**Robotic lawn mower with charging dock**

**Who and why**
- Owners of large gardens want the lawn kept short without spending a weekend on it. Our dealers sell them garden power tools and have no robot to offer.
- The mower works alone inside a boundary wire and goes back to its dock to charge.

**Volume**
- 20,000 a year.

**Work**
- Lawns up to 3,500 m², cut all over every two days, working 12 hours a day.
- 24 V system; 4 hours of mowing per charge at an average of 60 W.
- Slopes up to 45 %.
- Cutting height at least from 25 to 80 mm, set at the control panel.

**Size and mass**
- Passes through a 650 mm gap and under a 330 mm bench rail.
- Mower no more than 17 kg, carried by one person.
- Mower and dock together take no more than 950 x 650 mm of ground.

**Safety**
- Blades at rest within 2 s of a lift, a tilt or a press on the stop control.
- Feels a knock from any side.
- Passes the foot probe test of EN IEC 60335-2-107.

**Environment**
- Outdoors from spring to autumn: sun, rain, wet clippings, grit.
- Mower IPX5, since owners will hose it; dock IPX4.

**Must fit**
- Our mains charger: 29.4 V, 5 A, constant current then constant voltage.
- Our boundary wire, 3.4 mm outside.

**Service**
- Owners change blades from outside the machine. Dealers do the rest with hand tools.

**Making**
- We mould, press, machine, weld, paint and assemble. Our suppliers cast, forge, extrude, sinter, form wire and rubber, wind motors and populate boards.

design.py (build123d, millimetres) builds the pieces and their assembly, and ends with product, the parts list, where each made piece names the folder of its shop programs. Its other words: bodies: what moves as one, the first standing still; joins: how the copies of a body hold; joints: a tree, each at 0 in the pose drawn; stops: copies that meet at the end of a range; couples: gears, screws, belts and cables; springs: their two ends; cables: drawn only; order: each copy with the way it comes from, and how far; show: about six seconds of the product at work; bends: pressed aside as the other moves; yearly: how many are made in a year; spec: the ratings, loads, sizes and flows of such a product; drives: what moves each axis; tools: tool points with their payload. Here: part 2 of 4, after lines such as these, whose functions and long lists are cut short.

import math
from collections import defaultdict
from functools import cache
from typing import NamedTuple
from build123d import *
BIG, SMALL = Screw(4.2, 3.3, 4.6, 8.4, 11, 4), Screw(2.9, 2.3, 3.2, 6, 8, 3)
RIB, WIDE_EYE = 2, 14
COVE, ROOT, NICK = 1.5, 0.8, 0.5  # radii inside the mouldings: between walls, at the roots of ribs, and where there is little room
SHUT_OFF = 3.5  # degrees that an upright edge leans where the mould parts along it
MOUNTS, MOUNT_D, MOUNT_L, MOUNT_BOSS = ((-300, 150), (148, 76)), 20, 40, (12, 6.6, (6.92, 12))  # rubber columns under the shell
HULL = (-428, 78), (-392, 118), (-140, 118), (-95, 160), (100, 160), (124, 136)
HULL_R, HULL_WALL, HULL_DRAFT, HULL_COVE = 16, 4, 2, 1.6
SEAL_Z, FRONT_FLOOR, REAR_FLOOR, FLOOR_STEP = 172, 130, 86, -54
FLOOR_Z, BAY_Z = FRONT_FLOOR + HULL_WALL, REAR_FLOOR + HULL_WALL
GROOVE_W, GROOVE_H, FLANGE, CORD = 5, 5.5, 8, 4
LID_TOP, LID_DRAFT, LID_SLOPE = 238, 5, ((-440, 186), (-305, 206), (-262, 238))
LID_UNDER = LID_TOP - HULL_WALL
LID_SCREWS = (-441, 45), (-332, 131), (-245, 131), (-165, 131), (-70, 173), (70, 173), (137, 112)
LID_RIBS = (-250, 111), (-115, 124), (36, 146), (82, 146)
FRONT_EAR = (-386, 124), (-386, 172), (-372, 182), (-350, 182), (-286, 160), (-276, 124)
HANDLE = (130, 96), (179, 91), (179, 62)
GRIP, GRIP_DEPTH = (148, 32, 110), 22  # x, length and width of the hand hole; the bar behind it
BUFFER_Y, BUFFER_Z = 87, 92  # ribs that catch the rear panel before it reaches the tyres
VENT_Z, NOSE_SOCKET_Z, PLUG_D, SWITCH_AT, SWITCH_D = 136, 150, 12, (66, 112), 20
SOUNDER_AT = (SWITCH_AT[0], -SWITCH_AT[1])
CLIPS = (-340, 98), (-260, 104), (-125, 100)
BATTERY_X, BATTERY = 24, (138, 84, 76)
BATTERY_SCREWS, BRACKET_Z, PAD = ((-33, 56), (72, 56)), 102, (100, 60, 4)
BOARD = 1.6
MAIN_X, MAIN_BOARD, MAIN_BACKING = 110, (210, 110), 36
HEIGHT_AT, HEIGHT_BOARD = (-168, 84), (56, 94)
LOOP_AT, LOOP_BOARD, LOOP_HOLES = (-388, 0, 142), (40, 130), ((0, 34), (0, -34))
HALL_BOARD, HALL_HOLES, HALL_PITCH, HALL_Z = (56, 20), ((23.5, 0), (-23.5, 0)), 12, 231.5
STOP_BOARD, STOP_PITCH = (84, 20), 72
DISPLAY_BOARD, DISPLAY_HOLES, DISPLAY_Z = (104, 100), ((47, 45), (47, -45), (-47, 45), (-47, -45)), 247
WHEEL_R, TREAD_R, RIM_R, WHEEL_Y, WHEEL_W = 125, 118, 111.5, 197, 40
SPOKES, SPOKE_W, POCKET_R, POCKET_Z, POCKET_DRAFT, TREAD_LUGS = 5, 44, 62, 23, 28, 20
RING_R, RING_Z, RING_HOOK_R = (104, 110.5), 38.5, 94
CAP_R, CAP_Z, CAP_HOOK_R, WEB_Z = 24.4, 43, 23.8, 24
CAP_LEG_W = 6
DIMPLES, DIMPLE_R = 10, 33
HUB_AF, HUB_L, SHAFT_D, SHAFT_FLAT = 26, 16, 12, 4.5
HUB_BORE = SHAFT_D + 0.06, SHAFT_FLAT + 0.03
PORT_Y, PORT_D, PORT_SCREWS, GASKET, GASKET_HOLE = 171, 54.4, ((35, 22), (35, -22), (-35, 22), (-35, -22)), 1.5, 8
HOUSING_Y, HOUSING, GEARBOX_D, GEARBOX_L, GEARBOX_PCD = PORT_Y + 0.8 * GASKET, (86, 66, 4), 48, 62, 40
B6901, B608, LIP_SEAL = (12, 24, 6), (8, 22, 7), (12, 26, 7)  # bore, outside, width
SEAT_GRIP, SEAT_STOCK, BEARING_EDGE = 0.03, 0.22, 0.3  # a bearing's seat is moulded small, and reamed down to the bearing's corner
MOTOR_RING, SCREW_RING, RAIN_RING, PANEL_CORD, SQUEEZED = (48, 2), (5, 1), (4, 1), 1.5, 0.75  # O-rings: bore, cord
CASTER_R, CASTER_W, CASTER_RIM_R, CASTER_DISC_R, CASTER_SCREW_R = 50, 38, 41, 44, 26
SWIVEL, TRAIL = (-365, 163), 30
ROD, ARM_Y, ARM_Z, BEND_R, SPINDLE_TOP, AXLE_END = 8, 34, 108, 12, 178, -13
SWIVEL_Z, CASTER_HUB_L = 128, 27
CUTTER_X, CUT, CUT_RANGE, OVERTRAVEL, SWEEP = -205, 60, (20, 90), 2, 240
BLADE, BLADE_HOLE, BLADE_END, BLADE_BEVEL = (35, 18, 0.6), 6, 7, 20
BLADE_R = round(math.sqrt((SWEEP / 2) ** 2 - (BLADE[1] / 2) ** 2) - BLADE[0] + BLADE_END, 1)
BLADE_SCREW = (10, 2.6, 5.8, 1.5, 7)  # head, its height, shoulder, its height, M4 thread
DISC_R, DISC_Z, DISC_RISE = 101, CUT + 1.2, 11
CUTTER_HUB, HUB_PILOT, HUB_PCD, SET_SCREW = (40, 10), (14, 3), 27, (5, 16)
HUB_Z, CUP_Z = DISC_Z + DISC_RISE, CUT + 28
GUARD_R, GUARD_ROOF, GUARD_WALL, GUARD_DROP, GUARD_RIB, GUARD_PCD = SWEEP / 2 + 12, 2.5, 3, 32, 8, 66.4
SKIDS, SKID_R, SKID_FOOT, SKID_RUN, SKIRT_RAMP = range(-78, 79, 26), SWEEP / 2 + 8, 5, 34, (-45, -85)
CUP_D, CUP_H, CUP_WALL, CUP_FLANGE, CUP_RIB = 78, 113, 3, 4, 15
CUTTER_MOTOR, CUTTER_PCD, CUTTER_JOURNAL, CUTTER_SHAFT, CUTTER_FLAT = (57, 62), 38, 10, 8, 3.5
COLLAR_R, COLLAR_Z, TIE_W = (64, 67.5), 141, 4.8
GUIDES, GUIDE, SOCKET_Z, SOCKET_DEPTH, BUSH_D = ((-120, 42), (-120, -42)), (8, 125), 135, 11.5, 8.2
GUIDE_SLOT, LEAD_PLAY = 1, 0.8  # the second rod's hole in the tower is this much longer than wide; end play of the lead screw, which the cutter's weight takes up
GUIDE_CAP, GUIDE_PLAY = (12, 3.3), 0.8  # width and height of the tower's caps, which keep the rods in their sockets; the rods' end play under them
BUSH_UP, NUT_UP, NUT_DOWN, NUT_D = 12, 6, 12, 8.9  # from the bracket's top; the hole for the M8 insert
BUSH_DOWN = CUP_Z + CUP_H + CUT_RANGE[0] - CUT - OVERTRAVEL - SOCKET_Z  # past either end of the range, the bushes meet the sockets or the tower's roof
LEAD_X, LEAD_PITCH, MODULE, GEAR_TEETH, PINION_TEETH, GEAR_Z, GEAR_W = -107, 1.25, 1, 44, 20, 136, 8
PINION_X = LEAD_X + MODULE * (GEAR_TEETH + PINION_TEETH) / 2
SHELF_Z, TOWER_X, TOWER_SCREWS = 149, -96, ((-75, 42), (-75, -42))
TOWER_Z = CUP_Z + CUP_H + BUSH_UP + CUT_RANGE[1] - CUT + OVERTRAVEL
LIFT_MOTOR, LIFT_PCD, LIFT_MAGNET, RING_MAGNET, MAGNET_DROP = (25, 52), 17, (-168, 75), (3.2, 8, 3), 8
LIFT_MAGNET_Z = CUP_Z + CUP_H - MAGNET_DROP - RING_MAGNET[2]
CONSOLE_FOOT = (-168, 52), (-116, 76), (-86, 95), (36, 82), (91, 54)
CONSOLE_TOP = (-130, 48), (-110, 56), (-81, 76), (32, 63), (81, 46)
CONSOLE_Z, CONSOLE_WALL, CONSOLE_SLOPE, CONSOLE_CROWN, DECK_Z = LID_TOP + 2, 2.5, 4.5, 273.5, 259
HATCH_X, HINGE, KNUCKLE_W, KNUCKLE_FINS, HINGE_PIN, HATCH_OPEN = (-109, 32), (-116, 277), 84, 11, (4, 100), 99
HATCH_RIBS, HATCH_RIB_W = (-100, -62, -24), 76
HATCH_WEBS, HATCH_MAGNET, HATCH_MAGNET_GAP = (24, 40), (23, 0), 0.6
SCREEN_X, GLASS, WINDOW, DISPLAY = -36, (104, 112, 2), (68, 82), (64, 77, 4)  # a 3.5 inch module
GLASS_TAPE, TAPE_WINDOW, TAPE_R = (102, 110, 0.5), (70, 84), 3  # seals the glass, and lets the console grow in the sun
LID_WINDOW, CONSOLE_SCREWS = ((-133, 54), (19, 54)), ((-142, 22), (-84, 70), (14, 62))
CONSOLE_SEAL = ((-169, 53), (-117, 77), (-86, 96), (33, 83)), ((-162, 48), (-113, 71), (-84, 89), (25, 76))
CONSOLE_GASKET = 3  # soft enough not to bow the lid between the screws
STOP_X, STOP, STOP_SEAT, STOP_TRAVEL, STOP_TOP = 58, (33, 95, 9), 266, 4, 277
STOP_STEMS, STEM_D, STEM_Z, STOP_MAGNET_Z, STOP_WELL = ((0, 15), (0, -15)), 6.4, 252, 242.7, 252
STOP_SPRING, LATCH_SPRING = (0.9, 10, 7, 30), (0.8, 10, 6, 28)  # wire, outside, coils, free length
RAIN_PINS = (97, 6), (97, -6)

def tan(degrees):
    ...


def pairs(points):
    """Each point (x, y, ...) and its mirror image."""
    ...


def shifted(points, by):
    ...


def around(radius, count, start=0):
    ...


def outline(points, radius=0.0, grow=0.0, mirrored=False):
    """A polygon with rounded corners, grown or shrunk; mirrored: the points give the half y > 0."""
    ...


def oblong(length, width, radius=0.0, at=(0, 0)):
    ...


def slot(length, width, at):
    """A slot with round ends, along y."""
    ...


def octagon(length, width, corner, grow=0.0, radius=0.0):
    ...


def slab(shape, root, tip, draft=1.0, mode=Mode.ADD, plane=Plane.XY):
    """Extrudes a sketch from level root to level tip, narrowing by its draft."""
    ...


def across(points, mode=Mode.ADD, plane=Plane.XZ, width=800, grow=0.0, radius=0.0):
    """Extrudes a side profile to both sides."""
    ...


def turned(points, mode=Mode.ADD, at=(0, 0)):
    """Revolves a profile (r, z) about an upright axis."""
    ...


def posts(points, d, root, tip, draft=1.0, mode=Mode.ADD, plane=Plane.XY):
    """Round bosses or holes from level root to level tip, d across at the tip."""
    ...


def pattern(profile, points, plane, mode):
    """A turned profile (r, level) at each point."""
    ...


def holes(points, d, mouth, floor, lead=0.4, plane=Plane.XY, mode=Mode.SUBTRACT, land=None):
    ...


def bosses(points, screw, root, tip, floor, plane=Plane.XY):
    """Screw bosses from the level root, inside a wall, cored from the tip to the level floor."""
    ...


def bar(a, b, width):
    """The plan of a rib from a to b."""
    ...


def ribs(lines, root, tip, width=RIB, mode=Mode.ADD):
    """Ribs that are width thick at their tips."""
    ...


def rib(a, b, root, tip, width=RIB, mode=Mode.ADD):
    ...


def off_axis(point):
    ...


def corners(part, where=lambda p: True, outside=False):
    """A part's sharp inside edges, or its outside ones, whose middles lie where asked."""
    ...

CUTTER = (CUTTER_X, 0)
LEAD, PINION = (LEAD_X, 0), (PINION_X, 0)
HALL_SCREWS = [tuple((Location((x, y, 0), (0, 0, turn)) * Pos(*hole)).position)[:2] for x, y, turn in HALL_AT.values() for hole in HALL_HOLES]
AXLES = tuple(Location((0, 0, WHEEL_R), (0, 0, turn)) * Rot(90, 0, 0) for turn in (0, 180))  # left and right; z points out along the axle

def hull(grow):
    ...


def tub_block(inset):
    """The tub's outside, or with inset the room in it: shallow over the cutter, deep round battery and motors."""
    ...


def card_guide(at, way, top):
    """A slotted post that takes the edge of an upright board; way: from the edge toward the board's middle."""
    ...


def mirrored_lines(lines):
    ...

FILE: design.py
@cache
def tub_body():
    """The tub as its two mould halves form it."""
    ear_z, groove_z, (mx, my), (sx, sy), handle_x = SEAL_Z - HULL_WALL, SEAL_Z - GROOVE_H, MOUNTS[0], SWIVEL, HANDLE[-1][0]
    guides = [card_guide(*size) for side in (1, -1) for size in (((MAIN_X, side * MAIN_BOARD[0] / 2), (0, -side), 150), ((HEIGHT_AT[0] + side * HEIGHT_BOARD[0] / 2, HEIGHT_AT[1]), (-side, 0), SEAL_Z - 4))]
    bar_w, bar_l = handle_x - GRIP[0] - GRIP[1] / 2 - 1, GRIP[2] + 12
    with BuildPart() as groove:
        slab(hull(GROOVE_W), SEAL_Z, groove_z, 1)
        slab(hull(0.1), groove_z, SEAL_Z, 1, Mode.SUBTRACT)
        fillet(corners(groove.part, lambda p: p.Z < groove_z + 1, outside=True), ROOT)
    with BuildPart() as tub:
        add(tub_block(0))
        slab(hull(FLANGE), SEAL_Z, groove_z - 3.5, 1)
        fillet(corners(tub.part), COVE)
        with BuildPart() as ears:  # for the casters and the shell's columns, and the carrying handle
            slab(outline(HANDLE, 3, mirrored=True), SEAL_Z, ear_z, 2)
            slab(oblong(GRIP[1] - 1, GRIP[2], 8, (GRIP[0], 0)), SEAL_Z, ear_z, 2, Mode.SUBTRACT)
            for side in (1, -1):
                slab(outline([(x, side * y) for x, y in FRONT_EAR], 2), SEAL_Z, ear_z, 2)
            posts(pairs([SWIVEL]), 27.6, ear_z, SWIVEL_Z, 0.6)
            ribs(mirrored_lines([((HULL[-1][0] - 5, bar_l / 2 - 2.5), (handle_x - 4, bar_l / 2 - 2.5))]), ear_z + 1, SEAL_Z - GRIP_DEPTH + 5, 2.8)
            ribs(mirrored_lines([((HULL[-1][0] - 7, BUFFER_Y), (HANDLE[1][0] - 0.6, BUFFER_Y))]), ear_z + 1, BUFFER_Z, 2.2)
            with BuildPart():  # the handle's bar: round under the fingers, cored from above
                slab(oblong(bar_w, bar_l, at=(handle_x - 0.6 - bar_w / 2, 0)), ear_z + 1, SEAL_Z - GRIP_DEPTH)
                fillet(faces().sort_by(Axis.Z)[0].edges().filter_by(Axis.Y), 5)
            slab(oblong(bar_w - 6, bar_l - 7, 2, (handle_x - 0.6 - bar_w / 2, 0)), SEAL_Z, SEAL_Z - GRIP_DEPTH + 4, mode=Mode.SUBTRACT)
            ribs(mirrored_lines(((x, 112), SWIVEL) for x in (-372, -335)), ear_z + 1, SWIVEL_Z + 6, 2.6)
            ribs(mirrored_lines([((sx, sy + 6), (mx - 14, my + 10))]), ear_z + 1, ear_z - 14, 2.6)
            ribs(mirrored_lines(((mx + x, 114), (mx + x, my + 4)) for x in (-12, 12)), ear_z + 1, ear_z - 18, 2.6)
            fillet(corners(ears.part, lambda p: abs(p.Z - (ear_z if p.X < 0 else SEAL_Z - GRIP_DEPTH + 4)) < 0.1), ROOT)
        pattern([(0, SEAL_Z), (6.6, SEAL_Z), (6.5, ear_z), (BIG.boss / 2 + 0.2, ear_z), (BIG.boss / 2, SEAL_Z - 15), (0, SEAL_Z - 15)], pairs(LID_SCREWS), Plane.XY, Mode.ADD)
        add([tub_block(HULL_WALL), groove.part], mode=Mode.SUBTRACT)
        with BuildPart():  # collar for the gaiter, sockets for guide rods and lead screw, battery bay, bosses and cable clips
            posts([CUTTER], 2 * COLLAR_R[1], FLOOR_Z - 1, COLLAR_Z, 0.5)
            for points, d in ((GUIDES, 14), ([LEAD], 11)):
                pattern([(0, SOCKET_Z), (d / 2, SOCKET_Z), (d / 2 + 0.1, FRONT_FLOOR + 2), (d / 2, SOCKET_Z - SOCKET_DEPTH - 3), (0, SOCKET_Z - SOCKET_DEPTH - 3)], points, Plane.XY, Mode.ADD)
            front, rear = BATTERY_X - BATTERY[0] / 2 - 0.6, BATTERY_X + BATTERY[0] / 2 + 1.8
            ribs([((rear, -30), (rear, 30)), *mirrored_lines([((front - 4.5, 24), (front, 24))])], BAY_Z - 1, BAY_Z + 12, 2.4)
            bosses(TOWER_SCREWS, BIG, FLOOR_Z - 1, SHELF_Z, FLOOR_Z + 1)
            bosses(pairs(BATTERY_SCREWS), BIG, BAY_Z - 1, BRACKET_Z, BAY_Z + 0.2)
            bosses(shifted(LOOP_HOLES, LOOP_AT), SMALL, FLOOR_Z - 1, LOOP_AT[2], FLOOR_Z + 0.2)
            posts([(x, y + gap) for x, y in pairs(CLIPS) for gap in (-6, 6)], 3, FLOOR_Z - 1, FLOOR_Z + 14)
            add(guides)
            with BuildPart():  # ribs behind the main board, against the push on its plugs
                ribs(mirrored_lines([((MAIN_X, MAIN_BACKING), (HULL[-1][0] - 4.5, MAIN_BACKING))]), BAY_Z - 1, SEAL_Z - 8, 2)
                split(bisect_by=Plane(origin=(MAIN_X + BOARD / 2 + 0.1, 0, BAY_Z), z_dir=(1, 0, -tan(0.55))), keep=Keep.TOP)
        fillet(corners(tub.part, lambda p: abs(p.Z - FLOOR_Z) < 0.1), ROOT)
        fillet(corners(tub.part, lambda p: abs(p.Z - BAY_Z) < 0.1 and 0 < p.X < MAIN_X - 8), NICK)
        fillet(corners(tub.part, lambda p: p.X > MAIN_X + 5 and BAY_Z + 10 < p.Z < SEAL_Z - 25), NICK)  # ribs on both sides of the rear wall
        with BuildPart(mode=Mode.SUBTRACT):
            holes(pairs(LID_SCREWS), BIG.pilot, SEAL_Z, SEAL_Z - 15, mode=Mode.ADD, land=0)
            holes(pairs(MOUNTS), 6.6, SEAL_Z, ear_z, 0, mode=Mode.ADD)
            seat, low, high = (B608[1] - SEAT_GRIP) / 2, SWIVEL_Z + B608[2], SEAL_Z - B608[2]  # two 608 bearings in each caster's boss
            pattern([(0, SWIVEL_Z), (seat + 0.5, SWIVEL_Z), (seat, SWIVEL_Z + 0.5), (seat, low), (10.1, low), (10.4, high), (seat, high), (seat, SEAL_Z - 0.5), (seat + 0.5, SEAL_Z), (0, SEAL_Z)], pairs([SWIVEL]), Plane.XY, Mode.ADD)
            posts([CUTTER], 2 * COLLAR_R[0], FRONT_FLOOR, COLLAR_Z)
            holes(GUIDES, GUIDE[0] - 0.05, SOCKET_Z, SOCKET_Z - SOCKET_DEPTH, mode=Mode.ADD, land=1)
            holes([LEAD], 5.2, SOCKET_Z, SOCKET_Z - SOCKET_DEPTH, mode=Mode.ADD, land=1)
            posts([SWITCH_AT, SOUNDER_AT], SWITCH_D + 0.2, BAY_Z, REAR_FLOOR)
    return tub.part


END_PLUGS = (Plane(origin=(HULL[-1][0] - 1.7, 0, VENT_Z), x_dir=(0, 1, 0), z_dir=(1, 0, 0)),
             Plane(origin=(HULL[0][0] + 1.2, 0, NOSE_SOCKET_Z), x_dir=(0, 1, 0), z_dir=(-1, 0, 0)))  # vent and nose socket; z points out


def make_tub():
    wall = HULL[3][1] - 3.5
    with BuildPart() as port:  # ribbed flange for a wheel drive
        posts([(0, 0)], PORT_D + 6.4, wall, PORT_Y)
        posts(PORT_SCREWS, BIG.boss, wall, PORT_Y)
        slab(Sketch([bar((x * 0.6, y * 0.6), (x, y), 3).face() for x, y in PORT_SCREWS]), wall, PORT_Y)
    with BuildPart() as tub:
        add(tub_body())
        add([axle * port.part for axle in AXLES])
        with BuildPart(mode=Mode.SUBTRACT):
            for axle in map(Plane, AXLES):
                posts([(0, 0)], PORT_D, PORT_Y, wall - 5, 0.7, plane=axle)
                holes(PORT_SCREWS, BIG.pilot, PORT_Y, PORT_Y - 12.5, plane=axle, mode=Mode.ADD, land=0)
            for plane in END_PLUGS:
                holes([(0, 0)], PLUG_D + 0.15, 0, -6, plane=plane, mode=Mode.ADD)
                posts([(0, 0)], PLUG_D + 7, 2, 0, 10, plane=plane)
    return tub.part


def lid_block(inset):
    with BuildPart() as block:
        slab(hull(-inset), SEAL_Z, LID_TOP + 1, LID_DRAFT)
        across([(-460, 150), (-460, LID_SLOPE[0][1] - 3), *LID_SLOPE, (150, LID_TOP), (150, 150)], Mode.INTERSECT, grow=-inset, radius=12)
        across([(-190, 150), (-190, 172), (-146, LID_TOP + 2), (146, LID_TOP + 2), (190, 172), (190, 150)], Mode.INTERSECT, Plane.YZ, 1000, -inset)
        fillet(corners(block.part, lambda p: p.Z > SEAL_Z + 1, outside=True), HULL_COVE + HULL_WALL - inset)
    return block.part


def board_slot(middle, top):
    """A slot for a board's upper edge, with a 30 degree lead-in."""
    side = [(BOARD / 2 + 0.2, top + 0.1), (BOARD / 2 + 0.3, top - 3), (BOARD / 2 + 0.3 + 7 * tan(30), top - 10)]
    return [(middle + way * out, z) for way in (1, -1) for out, z in side[::way]]


def make_chassis_lid():
    flange_z, main_top, height_top = SEAL_Z + HULL_WALL, BAY_Z + MAIN_BOARD[1], FLOOR_Z + HEIGHT_BOARD[1]
    finger = (HEIGHT_AT[0] - 22, HEIGHT_AT[1])
    with BuildPart() as tongue_ring:
        slab(hull(GROOVE_W - 0.8), SEAL_Z, SEAL_Z - GROOVE_H + 0.75 * CORD, 1)
        slab(hull(0.9), SEAL_Z - GROOVE_H + 0.75 * CORD, SEAL_Z, 1, Mode.SUBTRACT)
    with BuildPart() as lid:
        add(lid_block(0))
        slab(hull(FLANGE), SEAL_Z, flange_z, 2)
        fillet(corners(lid.part), COVE)
        posts(pairs(LID_SCREWS), 12.6, SEAL_Z, flange_z, 2)
        add(lid_block(HULL_WALL), mode=Mode.SUBTRACT)
        with BuildPart():
            # Fingers that gather the upright boards from 3 off their place, and hold them down
            ribs([((MAIN_X - 6, y), (MAIN_X + 6, y)) for y in (-70, 70)], LID_UNDER + 1, main_top - 9, 2.4)
            across(board_slot(MAIN_X, main_top), Mode.SUBTRACT, width=160)
            rib(*shifted(((0, -6), (0, 6)), finger), LID_UNDER + 1, height_top - 9, 2.4)
            across(board_slot(finger[1], height_top), Mode.SUBTRACT, Plane.YZ.offset(finger[0]), 10)
            ribs(mirrored_lines(((x, 100), (x, y)) for x, y in LID_RIBS), LID_UNDER + 1, LID_UNDER - 9, 2.4)
            posts(HALL_SCREWS, SMALL.boss, LID_UNDER + 1, HALL_Z)
            posts(HALL_SCREWS, SMALL.boss, LID_TOP - 1, LID_TOP + 3, 5)  # caps that keep the screws' holes blind
            add(tongue_ring.part)
        fillet(corners(lid.part, lambda p: p.Z < SEAL_Z + 1), NICK)  # the tongue's roots clear the groove's edges
        fillet(corners(lid.part, lambda p: abs(p.Z - LID_UNDER) < 0.1), ROOT)
        with BuildPart(mode=Mode.SUBTRACT):
            holes(pairs(LID_SCREWS), BIG.clear, flange_z, SEAL_Z, 0, mode=Mode.ADD)
            slab(outline(LID_WINDOW, 4, mirrored=True), LID_TOP, LID_UNDER, 2)  # for the lift tower and the display board
            holes(pairs(CONSOLE_SCREWS), BIG.clear, LID_TOP, LID_UNDER, 0, mode=Mode.ADD)
            holes(HALL_SCREWS, SMALL.pilot, HALL_Z, HALL_Z + 7.2, mode=Mode.ADD)
            holes(RAIN_PINS, 4.2, LID_TOP, LID_UNDER, 0, mode=Mode.ADD)
            holes(RAIN_PINS, RAIN_RING[0] + 2.6 * RAIN_RING[1], LID_TOP, LID_TOP - SQUEEZED * RAIN_RING[1], 0, mode=Mode.ADD)  # seats of 4 x 1 O-rings
    return lid.part


def make_battery_bracket():
    top, half, wall = BAY_Z + BATTERY[2] + PAD[2] * 0.7, BATTERY[1] / 2 + 0.6, 3
    lean, (front, rear) = (top - BRACKET_Z) * tan(1), (x for x, _ in BATTERY_SCREWS)
    hat = [(half, top), (half + lean, BRACKET_Z), (half + 21, BRACKET_Z), (half + 21, BRACKET_Z + BIG.seat), (half + lean + wall, BRACKET_Z + BIG.seat), (half + wall, top + wall)]
    with BuildPart() as bracket:
        slab(oblong(rear - front + 18, 140, at=((front + rear) / 2, 0)), BRACKET_Z, top + 10, SHUT_OFF)
        across([*hat, *((-y, z) for y, z in hat[::-1])], Mode.INTERSECT, Plane.YZ)
        for side in (1, -1):  # the feet end short of the wheel motors
            loft([Plane.XY.offset(z) * oblong(rear - front - 22 + 2 * (z - BRACKET_Z) * tan(SHUT_OFF), width, 4, ((front + rear) / 2, side * (half + 10))) for z, width in ((BRACKET_Z - 1, 28), (top + 10, 30))], ruled=True, mode=Mode.SUBTRACT)
        ribs([((x, 6.5 - half), (x, half - 6.5)) for x in range(front, rear + 1, 21)], top + 1, top + wall + 5)
        fillet(corners(bracket.part), ROOT)
        holes(pairs(BATTERY_SCREWS), BIG.clear, BRACKET_Z + BIG.seat, BRACKET_Z, 0)
    return bracket.part


def make_battery_pad():
    with BuildPart() as pad:
        slab(oblong(*PAD[:2], 5), 0, PAD[2], 0)
    return pad.part


# ---------------------------------------------------------------- Wheel drives
GEARBOX_SCREWS = around(GEARBOX_PCD / 2, 4)


def axle_flange():
    return oblong(*HOUSING[:2], 9)


def make_axle_housing():
    thick, end = HOUSING[2], HOUSING[2] + B6901[2] + LIP_SEAL[2] + 0.5
    with BuildPart() as housing:
        slab(axle_flange(), 0, thick, 2)
        posts([(0, 0)], PORT_D - 0.5, 0, -6)  # pilot in the tub
        posts([(0, 0)], GEARBOX_D + 0.4, -6, 0, 1, Mode.SUBTRACT)
        posts(PORT_SCREWS, 7.6, 0, PORT_Y - HOUSING_Y)  # feet through the gasket, which the screws clamp
        posts([(0, 0)], LIP_SEAL[1] + 5, thick, end)
        ribs([((x * 0.33, y * 0.33), (x * 0.84, y * 0.84)) for x, y in PORT_SCREWS], thick, thick + 7, 2.6)
        posts([(0, 0)], 21.1, 0, thick, 2, Mode.SUBTRACT)
        holes([(0, 0)], B6901[1] - SEAT_GRIP, thick + B6901[2] + 0.3, thick)  # seat of a 6901 bearing
        posts([(0, 0)], 21, thick, thick - 0.5, 55, Mode.SUBTRACT)
        posts([(0, 0)], LIP_SEAL[1] - 0.3, end, thick + B6901[2] + 0.3, 0.8, Mode.SUBTRACT)  # seat of a 12 x 26 x 7 lip seal
        holes(PORT_SCREWS, BIG.clear, thick, PORT_Y - HOUSING_Y, 0)
        holes(GEARBOX_SCREWS, 4.5, thick, 0, 0)
        holes(GEARBOX_SCREWS, SCREW_RING[0] + 2.2 * SCREW_RING[1], 0, SQUEEZED * SCREW_RING[1], 0)  # seats of 5 x 1 O-rings
    return housing.part


def make_axle_gasket():
    with BuildPart() as gasket:
        slab(axle_flange(), 0, GASKET, 0)
        holes([(0, 0)], PORT_D + 0.6, GASKET, 0, 0)
        holes(PORT_SCREWS, GASKET_HOLE, GASKET, 0, 0)
    return gasket.part


def d_section(d, flat):
    """A shaft's section with one flat, flat from its axis."""
    with BuildSketch() as section:
        Circle(d / 2)
        with Locations((flat + d / 2, 0)):
            Rectangle(d, d, mode=Mode.SUBTRACT)
    return section.sketch


def hexagon(flats, radius=1.5):
    return outline(around(flats / math.sqrt(3), 6), radius)


def make_wheel_hub():
    with BuildPart() as hub:
        slab(hexagon(HUB_AF), 0, HUB_L, 0)
        slab(d_section(*HUB_BORE), 0, HUB_L, 0, Mode.SUBTRACT)
    return hub.part


SPOKE_TURN = -90
POCKETS = [SPOKE_TURN + 360 / SPOKES * (k + 0.5) for k in range(SPOKES)]
FACE = WHEEL_W + 1
POCKET_COVE, RIM_COVE = 2, 1.2  # radii in the corners between the spokes, and where they meet the rim


def pocket(grow, floor):
    """The hollow between two spokes, about the x axis; its sides lean in toward its floor."""
    half, top, far = 180 / SPOKES, FACE + 2, 150
    lean, edge = grow / math.cos(math.radians(POCKET_DRAFT)) + 2 * tan(POCKET_DRAFT), SPOKE_W / 2 / math.sin(math.radians(half))
    apex = edge - lean / math.sin(math.radians(half))
    with BuildPart() as hollow:
        slab(outline([(apex, 0), (far, (apex - far) * tan(half)), (far, (far - apex) * tan(half))]), top, floor, POCKET_DRAFT)
        posts([(0, 0)], 2 * (POCKET_R - lean), floor - 1, top, POCKET_DRAFT, Mode.SUBTRACT)
        fillet(corners(hollow.part, lambda p: p.Z < FACE and p.X < WHEEL_R, outside=True), POCKET_COVE + grow)
    return hollow.part


def pockets(grow, floor):
    hollow = pocket(grow, floor)
    return [hollow.rotate(Axis.Z, turn) for turn in POCKETS]


HOOK_W, HOOK_T, BARB = 10, 1.6, 0.6


def hook(radius, root, under, way, turns, ramp=0.0):
    """Snap arms that hang from level root at radius and catch below level under; way: 1 for a barb outward, -1 inward; with a ramp they can be prised out."""
    profile = [((under - root) * tan(0.7), root), (0, under - 0.1), (BARB + 0.2, under - 0.1 - ramp), (BARB + 0.2, under - 0.8 - ramp / 2), (-0.5, under - 3.5), (-HOOK_T + 0.2, under - 3.5), (-HOOK_T - 0.3, root)]
    with BuildPart() as arm:
        slab(oblong(10, HOOK_W - 1.5 + 2 * (root - under) * tan(SHUT_OFF), at=(radius, 0)), root, under - 4, SHUT_OFF)
        across([(radius + way * r, z) for r, z in profile], Mode.INTERSECT)
    return [arm.part.rotate(Axis.Z, turn) for turn in turns]


def hook_slots(radius, top, under, way, turns):
    with BuildPart() as slot:
        slab(oblong(HOOK_T + 1.6, HOOK_W, at=(radius + way * (0.2 - (HOOK_T + 1.6) / 2), 0)), under - 1, top + 1, 0.5)
    return [slot.part.rotate(Axis.Z, turn) for turn in turns]


CAP_HOOKS = 30, 150, 270

@cache
def make_drive_wheel():
    middle, bore, wall = WHEEL_W / 2, RIM_R - 4, 3.5
    with BuildPart() as disc:  # the spoked face; z = 0 is the wheel's inner side
        turned([(0, WEB_Z), (CAP_R + 0.2, WEB_Z), (CAP_R + 0.6, CAP_Z - 1), (27, CAP_Z - 1), (39, 34), (41, 34), (50, FACE), (69, FACE), (bore + 2, 35), (bore + 2, 5), (0, 5)])
        add(pockets(0, POCKET_Z), mode=Mode.SUBTRACT)
    with BuildPart() as room:
        turned([(0, WEB_Z - wall), (CAP_R + 3.2, WEB_Z - wall), (CAP_R + 3.7, CAP_Z - 5.5), (38, 30.3), (42, 30.3), (51.2, FACE - wall), (69, FACE - wall), (bore + 0.3, 31.7), (bore + 0.8, 0), (0, 0)])
        add(pockets(wall, POCKET_Z - wall), mode=Mode.SUBTRACT)
        fillet(corners(room.part, lambda p: p.Z > 1, outside=True), COVE)
    with BuildPart() as hoop:
        turned([(bore, 0), (RIM_R - 0.4, 0), (RIM_R, middle), (RIM_R - 0.4, RING_Z), (bore + 0.3, RING_Z), (bore, POCKET_Z - 1)])
    with BuildPart() as wheel:
        add([disc.part, hoop.part.rotate(Axis.Z, SPOKE_TURN)])
        fillet(corners(wheel.part, lambda p: p.Z > middle and off_axis(p) > RING_R[0]), RIM_COVE)
        add(room.part, mode=Mode.SUBTRACT)
        slab(hexagon(HUB_AF + 6.8), WEB_Z - wall, WEB_Z - wall - HUB_L + 1)  # socket for the hub
        fillet(corners(wheel.part, lambda p: p.Z < WEB_Z - 1 and off_axis(p) < CAP_R), COVE)
        fillet(corners(wheel.part, lambda p: abs(p.Z - WEB_Z) < 0.1 and off_axis(p) < CAP_R + 1), NICK)
        slab(hexagon(HUB_AF + 0.4), WEB_Z - wall - HUB_L + 1, WEB_Z - wall, 0.6, Mode.SUBTRACT)
        holes([(0, 0)], 8.5, WEB_Z, WEB_Z - wall, 0)
        posts(around(DIMPLE_R, DIMPLES, SPOKE_TURN), 3, CAP_Z, 36.2, 2, Mode.SUBTRACT)
        add(hook_slots(RING_HOOK_R, POCKET_Z, POCKET_Z - wall, -1, POCKETS) + hook_slots(CAP_HOOK_R, WEB_Z, WEB_Z - wall, 1, CAP_HOOKS), mode=Mode.SUBTRACT)
    return wheel.part


def make_tread():
    middle = WHEEL_W / 2
    lug_plan = outline([(TREAD_R - 3, -5), (WHEEL_R, -2.6), (WHEEL_R, 2.6), (TREAD_R - 3, 5)])
    with BuildPart() as tread:
        turned([(RIM_R - 0.4, 0), (TREAD_R - 0.6, 0), (TREAD_R, middle), (TREAD_R - 0.6, RING_Z), (RIM_R - 0.4, RING_Z), (RIM_R, middle)])
        for row, edge in enumerate((RING_Z - 1, 1)):  # two staggered rows of lugs
            slab(Sketch([lug_plan.rotate(Axis.Z, SPOKE_TURN + 360 / TREAD_LUGS * (k + row / 2)).face() for k in range(TREAD_LUGS)]), middle, edge, 1.5)
    return tread.part


def make_wheel_ring():
    (inner, outer), foot = RING_R, POCKET_Z + 0.4
    with BuildPart() as skirts:
        turned([(RING_HOOK_R + 0.4, foot), (RING_HOOK_R + 2.8, foot), (inner + 1.8, RING_Z), (inner - 1.2, RING_Z)])
        add(Compound(pockets(-0.5, POCKET_Z)), mode=Mode.INTERSECT)
    with BuildPart() as ring:
        turned([(inner - 0.6, RING_Z), (outer, RING_Z), (outer - 0.2, FACE - 0.8), (outer - 1, FACE), (inner + 1, FACE)])
        add(skirts.part)
        fillet(corners(ring.part, lambda p: off_axis(p) > inner + 1.5), ROOT)
        add(hook(RING_HOOK_R, foot, POCKET_Z - 3.5, -1, POCKETS))
    return ring.part


def make_hub_cap():
    skirt = CAP_HOOK_R - 0.1
    with BuildPart() as leg:  # one opposite each hook seats the cap on the wheel's web
        slab(oblong(10, CAP_LEG_W, at=(-skirt, 0)), CAP_Z - 6, WEB_Z)
        turned([(skirt - 2.4, CAP_Z - 6), (skirt - 2.2, WEB_Z), (skirt - 0.4, WEB_Z), (skirt - 0.2, CAP_Z - 6)], Mode.INTERSECT)
    with BuildPart() as cap:
        turned([(0, CAP_Z + 1.5), (skirt - 3, CAP_Z + 1), (skirt - 2.5, CAP_Z + 0.4), (skirt - 1.5, CAP_Z + 0.4), (skirt - 0.4, CAP_Z - 0.6), (skirt - 0.2, CAP_Z - 6), (skirt - 2.4, CAP_Z - 6), (skirt - 2.6, CAP_Z - 2), (0, CAP_Z - 1)])
        add(hook(CAP_HOOK_R, CAP_Z - 6, WEB_Z - 3.5, 1, CAP_HOOKS, 0.7))
        add([leg.part.rotate(Axis.Z, turn) for turn in CAP_HOOKS])
    return cap.part


# ---------------------------------------------------------------- Casters
SPINDLE_PATH = (0, 0, SPINDLE_TOP), (0, 0, ARM_Z), (TRAIL, ARM_Y, ARM_Z), (TRAIL, ARM_Y, CASTER_R), (TRAIL, AXLE_END, CASTER_R)
CASTER_SCREWS = around(CASTER_SCREW_R, 3, -90)
CASTER_SEAT = CASTER_W - 14


def make_caster_spindle():
    with BuildPart() as spindle:
        with BuildLine():
            FilletPolyline(*SPINDLE_PATH, radius=BEND_R)
        with BuildSketch(Plane.XY.offset(SPINDLE_TOP)):
            Circle(ROD / 2)
        sweep()
        chamfer([face.edge() for face in spindle.faces().filter_by(GeomType.PLANE)], 0.5)
    return spindle.part


def make_caster_wheel():
    with BuildPart() as wheel:
        turned([(0, 0), (CASTER_DISC_R - 0.2, 0), (CASTER_DISC_R, 3), (CASTER_RIM_R + 0.1, 3), (CASTER_RIM_R - 0.2, CASTER_W - 3), (CASTER_RIM_R - 2.8, CASTER_W - 3), (CASTER_RIM_R - 3.1, 3),
                (7.6, 3), (7.3, CASTER_HUB_L), (0, CASTER_HUB_L)])
        holes([(0, 0)], ROD + 0.25, 0, CASTER_HUB_L, 0, land=0.5)
        bosses(CASTER_SCREWS, SMALL, 2, CASTER_SEAT, 3.2)
        ribs(zip(around(6, 3, 90), around(CASTER_RIM_R - 2, 3, 90)), 2, CASTER_SEAT - 2)
    return wheel.part


def make_caster_cover():
    base = CASTER_W - 3
    with BuildPart() as cover:
        turned([(0, CASTER_W), (CASTER_DISC_R - 1, CASTER_W), (CASTER_DISC_R, base), (CASTER_RIM_R - 3.1, base), (CASTER_RIM_R - 3.3, base - 3), (CASTER_RIM_R - 5.3, base - 3), (CASTER_RIM_R - 5.5, base), (0, base)])
        posts(CASTER_SCREWS, 10.6, base, CASTER_SEAT)
        posts(CASTER_SCREWS, 6.6, CASTER_W, CASTER_SEAT + SMALL.seat, 2, Mode.SUBTRACT)
        holes(CASTER_SCREWS, SMALL.clear, CASTER_SEAT + SMALL.seat, CASTER_SEAT, 0)
    return cover.part


def make_caster_tyre():
    low, high, middle = 3, CASTER_W - 3, CASTER_W / 2
    with BuildPart() as tyre:
        with BuildSketch(Plane.XZ):
            with BuildLine():
                Polyline((CASTER_R - 3, high), (CASTER_RIM_R - 0.4, high), (CASTER_RIM_R - 0.1, low), (CASTER_R - 3, low))
                TangentArc((CASTER_R, middle), (CASTER_R - 3, low), tangent=(0, -1))
                TangentArc((CASTER_R, middle), (CASTER_R - 3, high), tangent=(0, 1))
            make_face()
        revolve(axis=Axis.Z)
    return tyre.part


# ---------------------------------------------------------------- Cutter and lift
PIVOTS, DISC_SCREWS, MOTOR_SCREWS = around(BLADE_R, 3, 60), around(HUB_PCD / 2, 3, 60), around(CUTTER_PCD / 2, 4, 45)


def make_blade():
    (length, width, thick), bevel = BLADE, BLADE[2] / tan(BLADE_BEVEL)
    with BuildPart() as blade:
        slab(oblong(length, width, at=(length / 2 - BLADE_END, 0)), 0, thick, 0)
        across([(-width / 2, 0), (width / 2, 0), (width / 2 - bevel, thick), (bevel - width / 2, thick)], Mode.INTERSECT, Plane.YZ)  # both edges cut
        holes([(0, 0)], BLADE_HOLE, thick, 0, 0)
    return blade.part


BLADE_SOCKET = (3, 1.7)  # across flats, depth


def make_blade_screw():
    head, high, shoulder, step, thread = BLADE_SCREW
    with BuildPart() as screw:  # z = 0 is the shoulder's bearing face
        turned([(0, -thread), (1.6, -thread), (2, 0.4 - thread), (2, 0), (shoulder / 2, 0), (shoulder / 2, step), (head / 2, step), (head / 2, step + high - 0.5), (head / 2 - 0.5, step + high), (0, step + high)])
        slab(hexagon(BLADE_SOCKET[0], 0), step + high, step + high - BLADE_SOCKET[1], 0, Mode.SUBTRACT)
    return screw.part


def make_cutting_disc():
    wall = 3.5
    with BuildPart() as disc:  # z = 0 is the face of the blade bosses
        turned([(HUB_PILOT[0] / 2 + 0.05, DISC_RISE - wall), (24, DISC_RISE - wall), (52, 1.5), (DISC_R - 0.4, 1.5), (DISC_R, 9), (DISC_R - 2.6, 9), (DISC_R - 3, 1.5 + wall),
                (52.4, 1.5 + wall), (24.4, DISC_RISE), (HUB_PILOT[0] / 2 + 0.05, DISC_RISE)])
        posts(PIVOTS, 10, 1.5, 0, 10)
        posts(PIVOTS, 10, 1.5 + wall, 9)
        ribs(zip(around(40, 6), around(DISC_R - 2, 6)), 4.6, 8.5)
        holes(PIVOTS, 4.95, 0, 9, 0, land=1)  # M4 inserts
        holes(DISC_SCREWS, 4.5, DISC_RISE, 0, 0)
    return disc.part


HUB_EDGE = 0.5
HUB_PROFILE = [(CUTTER_SHAFT / 2, -HUB_PILOT[1]), (HUB_PILOT[0] / 2 - HUB_EDGE, -HUB_PILOT[1]), (HUB_PILOT[0] / 2, HUB_EDGE - HUB_PILOT[1]), (HUB_PILOT[0] / 2, 0),
               (CUTTER_HUB[0] / 2 - HUB_EDGE, 0), (CUTTER_HUB[0] / 2, HUB_EDGE), (CUTTER_HUB[0] / 2, CUTTER_HUB[1]), (CUTTER_SHAFT / 2, CUTTER_HUB[1])]


def make_cutter_hub():
    with BuildPart() as hub:
        turned(HUB_PROFILE)
        holes(DISC_SCREWS, 4, CUTTER_HUB[1], 0, 0)
        holes([(0, CUTTER_HUB[1] / 2)], SET_SCREW[0], CUTTER_HUB[0] / 2, 0, 0, Plane.YZ)
    return hub.part


CUP_GUIDES = shifted(GUIDES, (-CUTTER_X, 0))
GUARD_SCREWS, GUARD_PEG, CUP_GATE = around(GUARD_PCD / 2, 4), around(31, 1, 135), around(31, 1, -45)


def make_motor_cup():
    """The cup round the cutter's motor, with the ribbed bracket that rides on the guide rods. Its origin is the middle of its floor."""
    nut, magnet, screws = (shifted(points, (-CUTTER_X, 0)) for points in ([LEAD], [LIFT_MAGNET], pairs(CONSOLE_SCREWS[:1])))
    under, (gx, gy), (nx, _), (mx, my), (bore, cord) = CUP_H - CUP_FLANGE, CUP_GUIDES[0], nut[0], magnet[0], MOTOR_RING
    edge, magnet_z, boss_top = [(-14, 44), (gx + 9, gy + 9), (nx + 8, 9)], LIFT_MAGNET_Z - CUP_Z, CUP_WALL + 13
    with BuildPart() as cup:
        posts([(0, 0)], CUP_D, under, 0, 0.5)
        posts([(0, 0)], CUP_D + 16, CUP_H, under, 2)
        slab(outline([edge[0], (6, 47), (mx - 6, my + 6.2), (mx + 7, my + 6.2), *edge[1:], *((x, -y) for x, y in edge[::-1])], 4), CUP_H, under, 2)
        ribs(mirrored_lines([((-12, 37), (gx, gy + 4.6)), ((22, 30), (gx, gy - 4.6))]), under + 1, CUP_H - CUP_RIB, 3.4)
        ribs([*((guide, nut[0]) for guide in CUP_GUIDES), *mirrored_lines([((36, 12), (nx, 2))])], under + 1, CUP_H - NUT_DOWN + 0.5, 2.6)
        posts(CUP_GUIDES, 14, under, CUP_H - BUSH_DOWN, 0.6)
        posts(CUP_GUIDES, 14, CUP_H, CUP_H + BUSH_UP, 0.6)
        posts(nut, 14.6, under, CUP_H - NUT_DOWN, 0.6)
        posts(nut, 14.6, CUP_H, CUP_H + NUT_UP, 0.6)
        posts(magnet, 11, under, magnet_z - 2, 0.6)
        fillet(corners(cup.part, lambda p: p.Z > CUP_H - NUT_DOWN + 1), ROOT)
        posts(magnet, SMALL.boss, magnet_z, magnet_z - 7.5)
        posts([(0, 0)], CUP_D - 2 * CUP_WALL, CUP_H, CUP_WALL, 0.5, Mode.SUBTRACT)
        fillet(corners(cup.part, lambda p: p.Z < CUP_WALL + 1), COVE)
        posts(GUARD_SCREWS, BIG.boss, CUP_WALL - 1, boss_top, 0.6)
        holes(GUARD_SCREWS, BIG.pilot, 0, boss_top - 2.5, land=0)
        holes(GUARD_PEG, 4.2, 0, 2, 0.3)
        slab(oblong(20, 9.4, at=(-CUP_D / 2, 0)).rotate(Axis.Z, 45), CUP_H, CUP_H - 7, SHUT_OFF, Mode.SUBTRACT)  # way out for the motor's lead
        posts(screws, 10.5, CUP_H, under, 2, Mode.SUBTRACT)  # room for the heads of the console's screws
        holes(CUP_GUIDES, BUSH_D, CUP_H + BUSH_UP, CUP_H - BUSH_DOWN)  # these three are drilled through in one jig
        holes(nut, NUT_D, CUP_H + NUT_UP, CUP_H - NUT_DOWN)
        posts(magnet, RING_MAGNET[1] + 0.15, CUP_H, magnet_z, 0.8, Mode.SUBTRACT)
        holes(magnet, SMALL.pilot, magnet_z, magnet_z - 7.5)
        holes([(0, 0)], 25.1, CUP_WALL, 0, 0.3)  # the motor's pilot
        holes(MOTOR_SCREWS, 4.5, CUP_WALL, 0, 0)
        groove = [(bore / 2 + cord / 2 + side * 0.66 * cord, CUP_WALL - depth) for side, depth in ((-1, 0), (1, 0), (1, SQUEEZED * cord), (-1, SQUEEZED * cord))]
        turned(groove, Mode.SUBTRACT)  # for a 48 x 2 O-ring under the motor's face
    return cup.part


GAITER_WALL, GAITER_FLANKS, GAITER_R, GAITER_CREASE, GAITER_LIP, GAITER_NECK, CUFF = 1.2, 7, (40, 64), 1.3, 37, 4.5, 5
CUFF_R = CUP_D / 2 - 0.1 + GAITER_WALL / 2, COLLAR_R[1] - 0.1 + GAITER_WALL / 2
GAITER_ENDS = CUP_Z - GAITER_WALL / 2, COLLAR_Z + GAITER_WALL / 2


def gaiter_line():
    """The middle of the gaiter's wall: a lip under the cup, its cuff, the folds, and a neck and cuff that hook over the tub's collar."""
    (low, high), start, neck = GAITER_ENDS, CUP_Z + CUFF, COLLAR_R[0] - 1
    folds = [(GAITER_R[k % 2], start + k * (high - GAITER_NECK - start) / GAITER_FLANKS) for k in range(1, GAITER_FLANKS)]
    with BuildLine(Plane.XZ) as line:
        FilletPolyline((GAITER_LIP, low), (CUFF_R[0], low), (CUFF_R[0], start), *folds, (neck, high - GAITER_NECK), (neck, high), (CUFF_R[1], high), (CUFF_R[1], FLOOR_Z + 1), radius=GAITER_CREASE)
    return line.wire()


def make_gaiter():
    """Moulded near the middle of the lift's stroke, in 50 Shore A."""
    line = gaiter_line()
    with BuildPart() as gaiter:
        revolve(Face(line.offset_2d(GAITER_WALL / 2)), Axis.Z)
    return gaiter.part


SKID_AT = [(-math.sqrt(SKID_R ** 2 - y ** 2), y) for y in SKIDS]
GUARD_GATE = (-COLLAR_R[1] - 2, 0)


def make_blade_guard():
    """A roof over the disc with a closed skirt at the sides and rear. Its front is open to the grass, behind thin skids that ride over roots and stones.
    Its dish clamps the gaiter's lip to the cup."""
    dish, lip, under = CUFF_R[0] + GAITER_WALL / 2 - 0.2, GAITER_LIP - GAITER_WALL / 2 - 0.3, -GUARD_ROOF
    lean, outside, groove, reach = GUARD_DROP * tan(1), GUARD_R + GUARD_WALL, -SQUEEZED * GAITER_WALL, SKID_FOOT + SKID_RUN
    with BuildPart() as spokes:
        ribs(zip(around(27, 12, 15), around(104, 12, 15)), under + 1, under - 13, 1.8)
        turned([(20, 0), (20, under - 12), (48, under - 12), (102, under), (102, 0)], Mode.INTERSECT)
    skids = []
    for x, y in SKID_AT:
        with BuildPart() as skid:
            rib((x, y), (x - reach - 1, y), under + 1, -GUARD_DROP, 2)
            across([(x + 5, 0), (x + 5, -GUARD_DROP), (x - SKID_FOOT, -GUARD_DROP), (x - reach, under), (x - reach, 0)], Mode.INTERSECT)
        skids.append(skid.part)
    with BuildPart() as guard:
        turned([(25, -BIG.seat), (44, -BIG.seat), (50, under), (GUARD_R - lean, under), (GUARD_R, -GUARD_DROP), (outside, -GUARD_DROP), (outside - lean, 0),
                (dish + 2.3, 0), (dish + 2.2, CUFF - 1.5), (dish + 0.6, CUFF - 1.5), (dish + 0.05, CUFF - 2.1), (dish, groove), (lip, groove), (lip - 0.05, 0), (25.1, 0)])
        fillet(corners(guard.part, lambda p: off_axis(p) > dish + 1), COVE)
        with BuildPart(mode=Mode.SUBTRACT):
            across([(SKIRT_RAMP[0], -GUARD_DROP), (SKIRT_RAMP[1], under), (-outside - 1, under), (-outside - 1, -GUARD_DROP)])
        with BuildPart():  # the roof's peak over the skids
            slab(outline([*((x - reach - 1, y + 3) for x, y in SKID_AT if y >= 0), (SKIRT_RAMP[1], 102)], mirrored=True), under, 0, 2)
        add([spokes.part, *skids])
        ribs([((x - reach + 2, y), (-math.sqrt(max(GUARD_GATE[0] ** 2 - y ** 2, 0)), y)) for x, y in SKID_AT], -1, GUARD_RIB, 2)
        posts([GUARD_GATE], 4, 0, GUARD_RIB)  # pad for the sprue
        fillet(corners(guard.part, lambda p: abs(p.Z) < 0.1 and off_axis(p) > dish + 5), ROOT)
        fillet(corners(guard.part, lambda p: under - 2 < p.Z < under + 0.1 and off_axis(p) < SKID_R + reach * 0.7 and abs(p.Y) < SKIDS[-1] + 5), ROOT)
        posts(GUARD_PEG, 3.8, 0, 1.8, 3)
        posts(CUP_GATE, 6.5, 0, -1, 30, Mode.SUBTRACT)  # room for the stub of the cup's sprue
        holes(GUARD_SCREWS, BIG.clear, 0, -BIG.seat, 0)
    return guard.part


def make_lift_tower():
    wall, lean, half = 3, (TOWER_Z - SHELF_Z) * tan(1), GUIDES[0][1] + 8
    back, top, fit = TOWER_X + wall + lean, TOWER_Z + 3.5, GUIDE[0] + 0.1
    with BuildPart() as tower:
        slab(outline([(GUIDES[0][0] - 7, half), (PINION_X + 11, half)], 4, (top - SHELF_Z) * tan(SHUT_OFF), True), SHELF_Z, top, SHUT_OFF)
        across([(-170, top), (-170, TOWER_Z), (TOWER_X, TOWER_Z), (TOWER_X + lean, SHELF_Z), (-50, SHELF_Z), (-50, SHELF_Z + BIG.seat), (back, SHELF_Z + BIG.seat), (TOWER_X + wall, top)], Mode.INTERSECT)
        for y in (-26, 26):
            with BuildPart(mode=Mode.PRIVATE) as gusset:
                rib((TOWER_X + 2, y), (PINION_X + 14, y), SHELF_Z + 1, TOWER_Z - 6, 1.8)
                across([(TOWER_X, TOWER_Z), (TOWER_X, SHELF_Z), (PINION_X + 15, SHELF_Z)], Mode.INTERSECT)
            add(gusset.part)
        for guide in GUIDES:
            slab(slot(GUIDE_CAP[0] + GUIDE_SLOT, GUIDE_CAP[0], guide), top, top + GUIDE_CAP[1], 2)
        fillet(corners(tower.part), ROOT)
        holes(GUIDES[:1], fit, TOWER_Z, top + GUIDE_PLAY)  # one rod locates the tower, and the other clocks it in a slot
        slab(slot(fit + GUIDE_SLOT, fit, GUIDES[1]), TOWER_Z, top + GUIDE_PLAY, 0, Mode.SUBTRACT)
        slab(slot(fit + GUIDE_SLOT + 0.8, fit + 0.8, GUIDES[1]), TOWER_Z, TOWER_Z + 0.4, 45, Mode.SUBTRACT)
        holes([LEAD], LEAD_STEPS[-1][0] + 0.3, TOWER_Z, top)
        holes([PINION], 7.2, SHELF_Z + BIG.seat, SHELF_Z, 0.3)
        holes(shifted(around(LIFT_PCD / 2, 2, 90), PINION), 3.4, SHELF_Z + BIG.seat, SHELF_Z, 0)
        holes(TOWER_SCREWS, BIG.clear, SHELF_Z + BIG.seat, SHELF_Z, 0)
    return tower.part


# Lead screw, from its lower end: journal that stands on the socket's floor, knurl for the gear, collar, M8 thread, journal in the tower
LEAD_Z = SOCKET_Z - SOCKET_DEPTH
LEAD_STEPS = [(d, end - LEAD_Z) for d, end in ((5, SOCKET_Z + 0.5), (6.2, GEAR_Z + GEAR_W), (10, GEAR_Z + GEAR_W + 2), (8, TOWER_Z - LEAD_PLAY), (6, TOWER_Z + 3))]
LEAD_BLANK, LEAD_RUN_OUT = 7.2, 1  # where the rolled thread runs out


def stepped(steps, edge=0.5):
    """The profile of a shaft from its steps (diameter, end), with both ends chamfered."""
    points, z = [(0, 0), (steps[0][0] / 2 - edge, 0)], edge
    for d, end in steps:
        points += [(d / 2, z), (d / 2, end)]
        z = end
    return [*points[:-1], (d / 2, z - edge), (d / 2 - edge, z), (0, z)]


def make_lead_screw():
    with BuildPart() as screw:
        turned(stepped((*LEAD_STEPS[:3], (LEAD_BLANK, LEAD_STEPS[2][1] + LEAD_RUN_OUT), *LEAD_STEPS[3:])))
    return screw.part


def teeth(count, backlash=0.3):
    """An involute spur gear's outline, 20 degrees, with a tooth on +x."""
    pitch = MODULE * count / 2
    base, tip, root = pitch * math.cos(math.radians(20)), pitch + MODULE, pitch - 1.25 * MODULE

    def flank(r, side, k=0):
        roll = math.acos(min(base / r, 1))
        a = 2 * math.pi * k / count + side * ((math.pi * MODULE - backlash) / (4 * pitch) + tan(20) - math.radians(20) - math.tan(roll) + roll)
        return r * math.cos(a), r * math.sin(a)
    start = max(base, root + 0.3)
    with BuildLine() as tooth:
        for side in (-1, 1):
            Line(flank(root, side), flank(start, side))
            ThreePointArc(*(flank(r, side) for r in (start, pitch, tip)))
        Line(flank(tip, -1), flank(tip, 1))
        Line(flank(root, 1), flank(root, -1, 1))
    with BuildSketch() as wheel:
        make_face([edge.rotate(Axis.Z, 360 * k / count) for k in range(count) for edge in tooth.edges()])
    return wheel.sketch


def make_lift_gear():
    rim = MODULE * GEAR_TEETH / 2 - 4
    with BuildPart() as gear:
        slab(teeth(GEAR_TEETH), 0, GEAR_W, 0)
        for face, web in ((0, GEAR_W / 2 - 1.5), (GEAR_W, GEAR_W / 2 + 1.5)):
            turned([(6, face), (rim, face), (rim - 0.2, web), (6.2, web)], Mode.SUBTRACT)
        holes([(0, 0)], LEAD_STEPS[1][0] - 0.08, GEAR_W, 0)
    return gear.part


def make_lift_pinion():
    with BuildPart() as pinion:
        slab(teeth(PINION_TEETH), 0, GEAR_W, 0)
        turned([(4.2, GEAR_W), (6.6, GEAR_W), (6.4, 2.5), (4.4, 2.5)], Mode.SUBTRACT)
        slab(d_section(3.95, 1.47), 0, GEAR_W, 0, Mode.SUBTRACT)
    return pinion.part


# ---------------------------------------------------------------- Console
CROWN_PLANE = Plane(origin=(0, 0, CONSOLE_CROWN), x_dir=(1, 0, -tan(CONSOLE_SLOPE)), z_dir=(tan(CONSOLE_SLOPE), 0, 1))
STOP_AT = (STOP_X, 0)
STOP_MAGNETS = shifted(around(STOP_PITCH / 2, 2, 90), STOP_AT)


def console_block(inset):
    """Console and hatch as one solid, or with inset the room in them."""
    with BuildPart() as block:
        loft([Plane.XY.offset(CONSOLE_Z) * outline(CONSOLE_FOOT, 6, -inset * 1.15, True), CROWN_PLANE * outline(CONSOLE_TOP, 5, -inset * 1.15, True)], ruled=True)
        if inset:
            split(bisect_by=CROWN_PLANE.offset(-inset), keep=Keep.BOTTOM)
    return block.part


def console_room(side):
    """The part of the room in console and hatch that lies within a side profile, with round corners."""
    with BuildPart() as room:
        add(console_block(CONSOLE_WALL))
        across(side, Mode.INTERSECT)
        fillet(corners(room.part, lambda p: p.Z > side[0][1] + 1, outside=True), CONSOLE_WALL / 2)
    return room.part


def hatch_bay(grow):
    """What the hatch and its knuckle take from the console."""
    (front, rear), (x, z) = HATCH_X, HINGE
    with BuildPart() as bay:
        across([(front - 4.5, 300), (front - 4.5, z + 6.5), (front - 1, z + 2), (front - 0.6, DECK_Z), (rear + 0.6, DECK_Z), (rear + 1.6, 300)], grow=grow)
        slab(oblong(20 + 2 * grow, KNUCKLE_W + 1.2 + 2 * grow, at=(x + 3.2, 0)), 290, z - 7 - grow, 1)
        if not grow:
            fillet(corners(bay.part, lambda p: p.Z < z - 5 and abs(p.Y) < 1, outside=True), NICK)
    return bay.part


@cache
def console_body():
    wall, deck = CONSOLE_WALL, DECK_Z - GLASS[2] - GLASS_TAPE[2]
    (front, rear), under = HATCH_X, DECK_Z - wall
    with BuildPart() as room:  # under the hinge, under the deck, and under the stop button, where a rib keeps the wet from the dry room
        add(console_room([(-200, CONSOLE_Z), (-200, 300), (front - 1.5 - wall, 300), (front - 0.4 - wall, CONSOLE_Z)]))
        add(console_room([(-200, CONSOLE_Z), (-200, under), (rear - 3.2 - RIB / 2, under), (rear - 3 - RIB / 2, CONSOLE_Z)]))
        add(console_room([(200, CONSOLE_Z), (200, under), (rear - 2.8 + RIB / 2, under), (rear - 3 + RIB / 2, CONSOLE_Z)]))
        add(console_room([(200, CONSOLE_Z), (200, 300), (rear + 1.6 + wall, 300), (rear + 0.2 + wall, CONSOLE_Z)]))
        add(hatch_bay(wall), mode=Mode.SUBTRACT)
        fillet(corners(room.part, lambda p: p.X < front and abs(p.Y) < 1 and p.Z > DECK_Z, outside=True), ROOT)
        rib((HINGE[0], -70), (HINGE[0], 70), 290, HINGE[1] - 3.6, 7.2, Mode.SUBTRACT)  # takes the hinge pin
        slab(oblong(GLASS[0] + 2 * wall, GLASS[1] + 2 * wall, 6, (SCREEN_X, 0)), DECK_Z, deck - wall, 2, Mode.SUBTRACT)
        fillet(corners(room.part, lambda p: abs(p.Z - DECK_Z + wall) < 0.1 and abs(p.X - SCREEN_X) < GLASS[0] / 2 + 2 * wall and abs(p.Y) < GLASS[1] / 2 + 2 * wall, outside=True), ROOT)
        slab(octagon(*STOP, grow=1.2 + wall).moved(Pos(*STOP_AT)), 275, STOP_SEAT - wall, 3, Mode.SUBTRACT)
    with BuildPart() as console:
        add(console_block(0))
        add([hatch_bay(0), room.part], mode=Mode.SUBTRACT)
        with BuildPart():  # bosses, and the stop button's guides and spring well
            bosses(pairs(CONSOLE_SCREWS[:1]), BIG, 285, LID_TOP, 265.5)
            (x0, _), (x1, _) = CONSOLE_FOOT[0], CONSOLE_TOP[0]
            split(bisect_by=Plane(origin=(x0 + 1.5, 0, CONSOLE_Z), z_dir=(CONSOLE_Z - (CROWN_PLANE.location * Pos(x1, 0)).position.Z, 0, x1 - x0)), keep=Keep.BOTTOM)
            bosses(shifted(DISPLAY_HOLES, (SCREEN_X, 0)), SMALL, deck - wall + 0.5, DISPLAY_Z, deck - wall - 0.1)
            bosses(pairs(CONSOLE_SCREWS[1:]), BIG, DECK_Z - wall + 1, LID_TOP, DECK_Z - wall - 0.2)
            posts(shifted(STOP_STEMS, STOP_AT), STEM_D + 6.6, STOP_SEAT - 1, STEM_Z)
            posts([HATCH_MAGNET], 11, DECK_Z - 1, DECK_Z - 5)
            posts([STOP_AT], 15, STOP_SEAT - 1, STOP_WELL - wall)
        fillet(corners(console.part, lambda p: p.X < front - 1), NICK)
        with BuildPart(mode=Mode.SUBTRACT):  # control panel and stop button's seat
            slab(oblong(GLASS[0] + 0.6, GLASS[1] + 0.6, 4, (SCREEN_X, 0)), DECK_Z, deck, 2)
            slab(oblong(*WINDOW, 2, (SCREEN_X, 0)), deck, deck - wall, 2)
            slab(octagon(*STOP, grow=1.2).moved(Pos(*STOP_AT)), 275, STOP_SEAT, 3)
            fillet(edges().filter_by_position(Axis.Z, STOP_SEAT - 0.1, STOP_SEAT + 0.1), NICK)
            for stem in shifted(STOP_STEMS, STOP_AT):  # the guides widen across the mower, so that the button rocks when one end is hit
                loft([Plane.XY.offset(z) * oblong(STEM_D + along, STEM_D + sideways, STEM_D / 2, stem) for z, along, sideways in ((STOP_SEAT, 0.5, 0.5), (STEM_Z, 0.8, 2.4))], ruled=True)
            holes([HATCH_MAGNET], 6.1, DECK_Z, DECK_Z - 3, 0.3, mode=Mode.ADD)
            posts([STOP_AT], STOP_SPRING[1] + 0.6, STOP_SEAT, STOP_WELL)
            posts(STOP_MAGNETS, 12, STOP_SEAT, STOP_SEAT - wall, 0)
    return console.part


HINGE_PLANE, HINGE_BORE = Plane(origin=(HINGE[0], 0, HINGE[1]), x_dir=(1, 0, 0), z_dir=(0, -1, 0)), HINGE_PIN[0] + 0.25


def make_console():
    with BuildPart() as console:
        add(console_body())
        for side in (1, -1):
            holes([(0, 0)], HINGE_PIN[0] - 0.03, side * 64, side * KNUCKLE_W / 2, 0, HINGE_PLANE, land=1)
    return console.part


def make_console_gasket():
    with BuildPart() as gasket:
        slab(outline(CONSOLE_SEAL[0], 6, mirrored=True), 0, CONSOLE_GASKET, 0)
        slab(outline(CONSOLE_SEAL[1], 4, mirrored=True), 0, CONSOLE_GASKET, 0, Mode.SUBTRACT)
    return gasket.part


def make_glass_tape():
    with BuildPart() as tape:
        slab(oblong(*GLASS_TAPE[:2], TAPE_R), 0, GLASS_TAPE[2], 0)
        slab(oblong(*TAPE_WINDOW, TAPE_R), 0, GLASS_TAPE[2], 0, Mode.SUBTRACT)
    return tape.part


@cache
def hatch_body():
    (front, rear), (x, z), wall = HATCH_X, HINGE, CONSOLE_WALL
    room = console_room([(front + wall, DECK_Z - 1), (rear - wall, DECK_Z - 1), (rear - wall - 0.6, 300), (front + wall + 0.6, 300)])
    with BuildPart() as knuckle:
        across([(x - 5.2, z), (x - 4.4, z - 2.8), (x - 2, z - 5), (x + 2, z - 5), (x + 5, z - 3.6), (front + 1, z - 2.6), (front + 1, z + 6), (x, z + 6), (x - 2, z + 5.2), (x - 4.4, z + 2.8)], width=KNUCKLE_W + 2)
        across([(side * (KNUCKLE_W / 2 - draft), h) for side, draft, h in ((1, 0.2, z - 6), (1, 0, z + 7), (-1, 0, z + 7), (-1, 0.2, z - 6))], Mode.INTERSECT, Plane.YZ)
        split(bisect_by=CROWN_PLANE, keep=Keep.BOTTOM)
        fin = KNUCKLE_W / (2 * KNUCKLE_FINS - 1)  # cored from below
        slab(Sketch([oblong(8.2, fin, at=(x + 1.4, (2 * k - 0.5) * fin - KNUCKLE_W / 2)).face() for k in range(1, KNUCKLE_FINS)]), z - 6, z + 2.4, 1, Mode.SUBTRACT)
    with BuildPart() as inside:  # webs behind the knuckle, and the boss of the magnet that keeps it shut
        ribs(mirrored_lines(((front + 1.5, y), (-36, y)) for y in HATCH_WEBS), 284, z - 6, 1.3)
        posts([HATCH_MAGNET], 9, 275, DECK_Z + HATCH_MAGNET_GAP)
        posts([HATCH_MAGNET], 5, DECK_Z, DECK_Z + 9.4, 1, Mode.SUBTRACT)
        holes([HATCH_MAGNET], 6.1, DECK_Z + HATCH_MAGNET_GAP, DECK_Z + HATCH_MAGNET_GAP + 3, 0.3)
        split(bisect_by=CROWN_PLANE.offset(-1.6), keep=Keep.BOTTOM)
    with BuildPart() as hatch:
        add(console_block(0))
        across([(front, DECK_Z), (rear, DECK_Z), (rear - 0.6, 300), (front - 0.6, 300)], Mode.INTERSECT)
        add(room, mode=Mode.SUBTRACT)
        add(inside.part)
        fillet(corners(hatch.part, lambda p: p.X < 0 and p.Z > z - 4), NICK)
        add(knuckle.part)
        for start in HATCH_RIBS:  # raised ribs with swept ends
            slab(outline([(start, HATCH_RIB_W / 2 - 2), (start + 14, HATCH_RIB_W / 2 + 6), (start + 22, HATCH_RIB_W / 2 + 6)], mirrored=True), 0, 1.4, 50, plane=CROWN_PLANE)
        slab(outline([(rear - 12, 24), (rear + 2, 34)], mirrored=True), 1, -1, 30, Mode.SUBTRACT, CROWN_PLANE)  # thumb notch
    return hatch.part


def make_hatch():
    with BuildPart() as hatch:
        add(hatch_body())
        posts([(0, 0)], HINGE_BORE, -KNUCKLE_W / 2, KNUCKLE_W / 2, 0, Mode.SUBTRACT, HINGE_PLANE)
    return hatch.part


HINGE_KNURL = 6  # a straight knurl on the end that goes in last bites into the console's eye


def make_hinge_pin():
    d, length = HINGE_PIN
    with BuildPart() as pin:
        turned(stepped(((d, length),)))
    return pin.part


STOP_RIM, STOP_CEILING = STOP_SEAT + STOP_TRAVEL, STOP_TOP - 2.5

def make_stop_button():
    with BuildPart() as button:
        slab(octagon(*STOP, radius=2), STOP_RIM, STOP_TOP - 3, 3)
        slab(octagon(*STOP, grow=-0.3), STOP_TOP - 3, STOP_TOP, 45)
        slab(octagon(*STOP, grow=-2.4), STOP_RIM, STOP_CEILING, 15, Mode.SUBTRACT)
        # Stems, magnet posts and the spring's peg
        posts(STOP_STEMS, STEM_D - 0.25, STOP_CEILING, STEM_Z, 0.6)
        posts(STOP_STEMS, SMALL.pilot - 0.5, STEM_Z, STOP_CEILING, 0.7, Mode.SUBTRACT)
        magnets = shifted(STOP_MAGNETS, (-STOP_X, 0))
        posts(magnets, 9, STOP_CEILING, STOP_MAGNET_Z, 0.6)
        posts(magnets, 4.6, STOP_MAGNET_Z, STOP_CEILING, 0.8, Mode.SUBTRACT)
        holes(magnets, 6.1, STOP_MAGNET_Z, STOP_MAGNET_Z + 3, 0.3)
        posts([(0, 0)], 7.4, STOP_CEILING, STOP_CEILING - 4)
        posts([(0, 0)], 4, STOP_CEILING - 4, STOP_CEILING, 2, Mode.SUBTRACT)
    return button.part
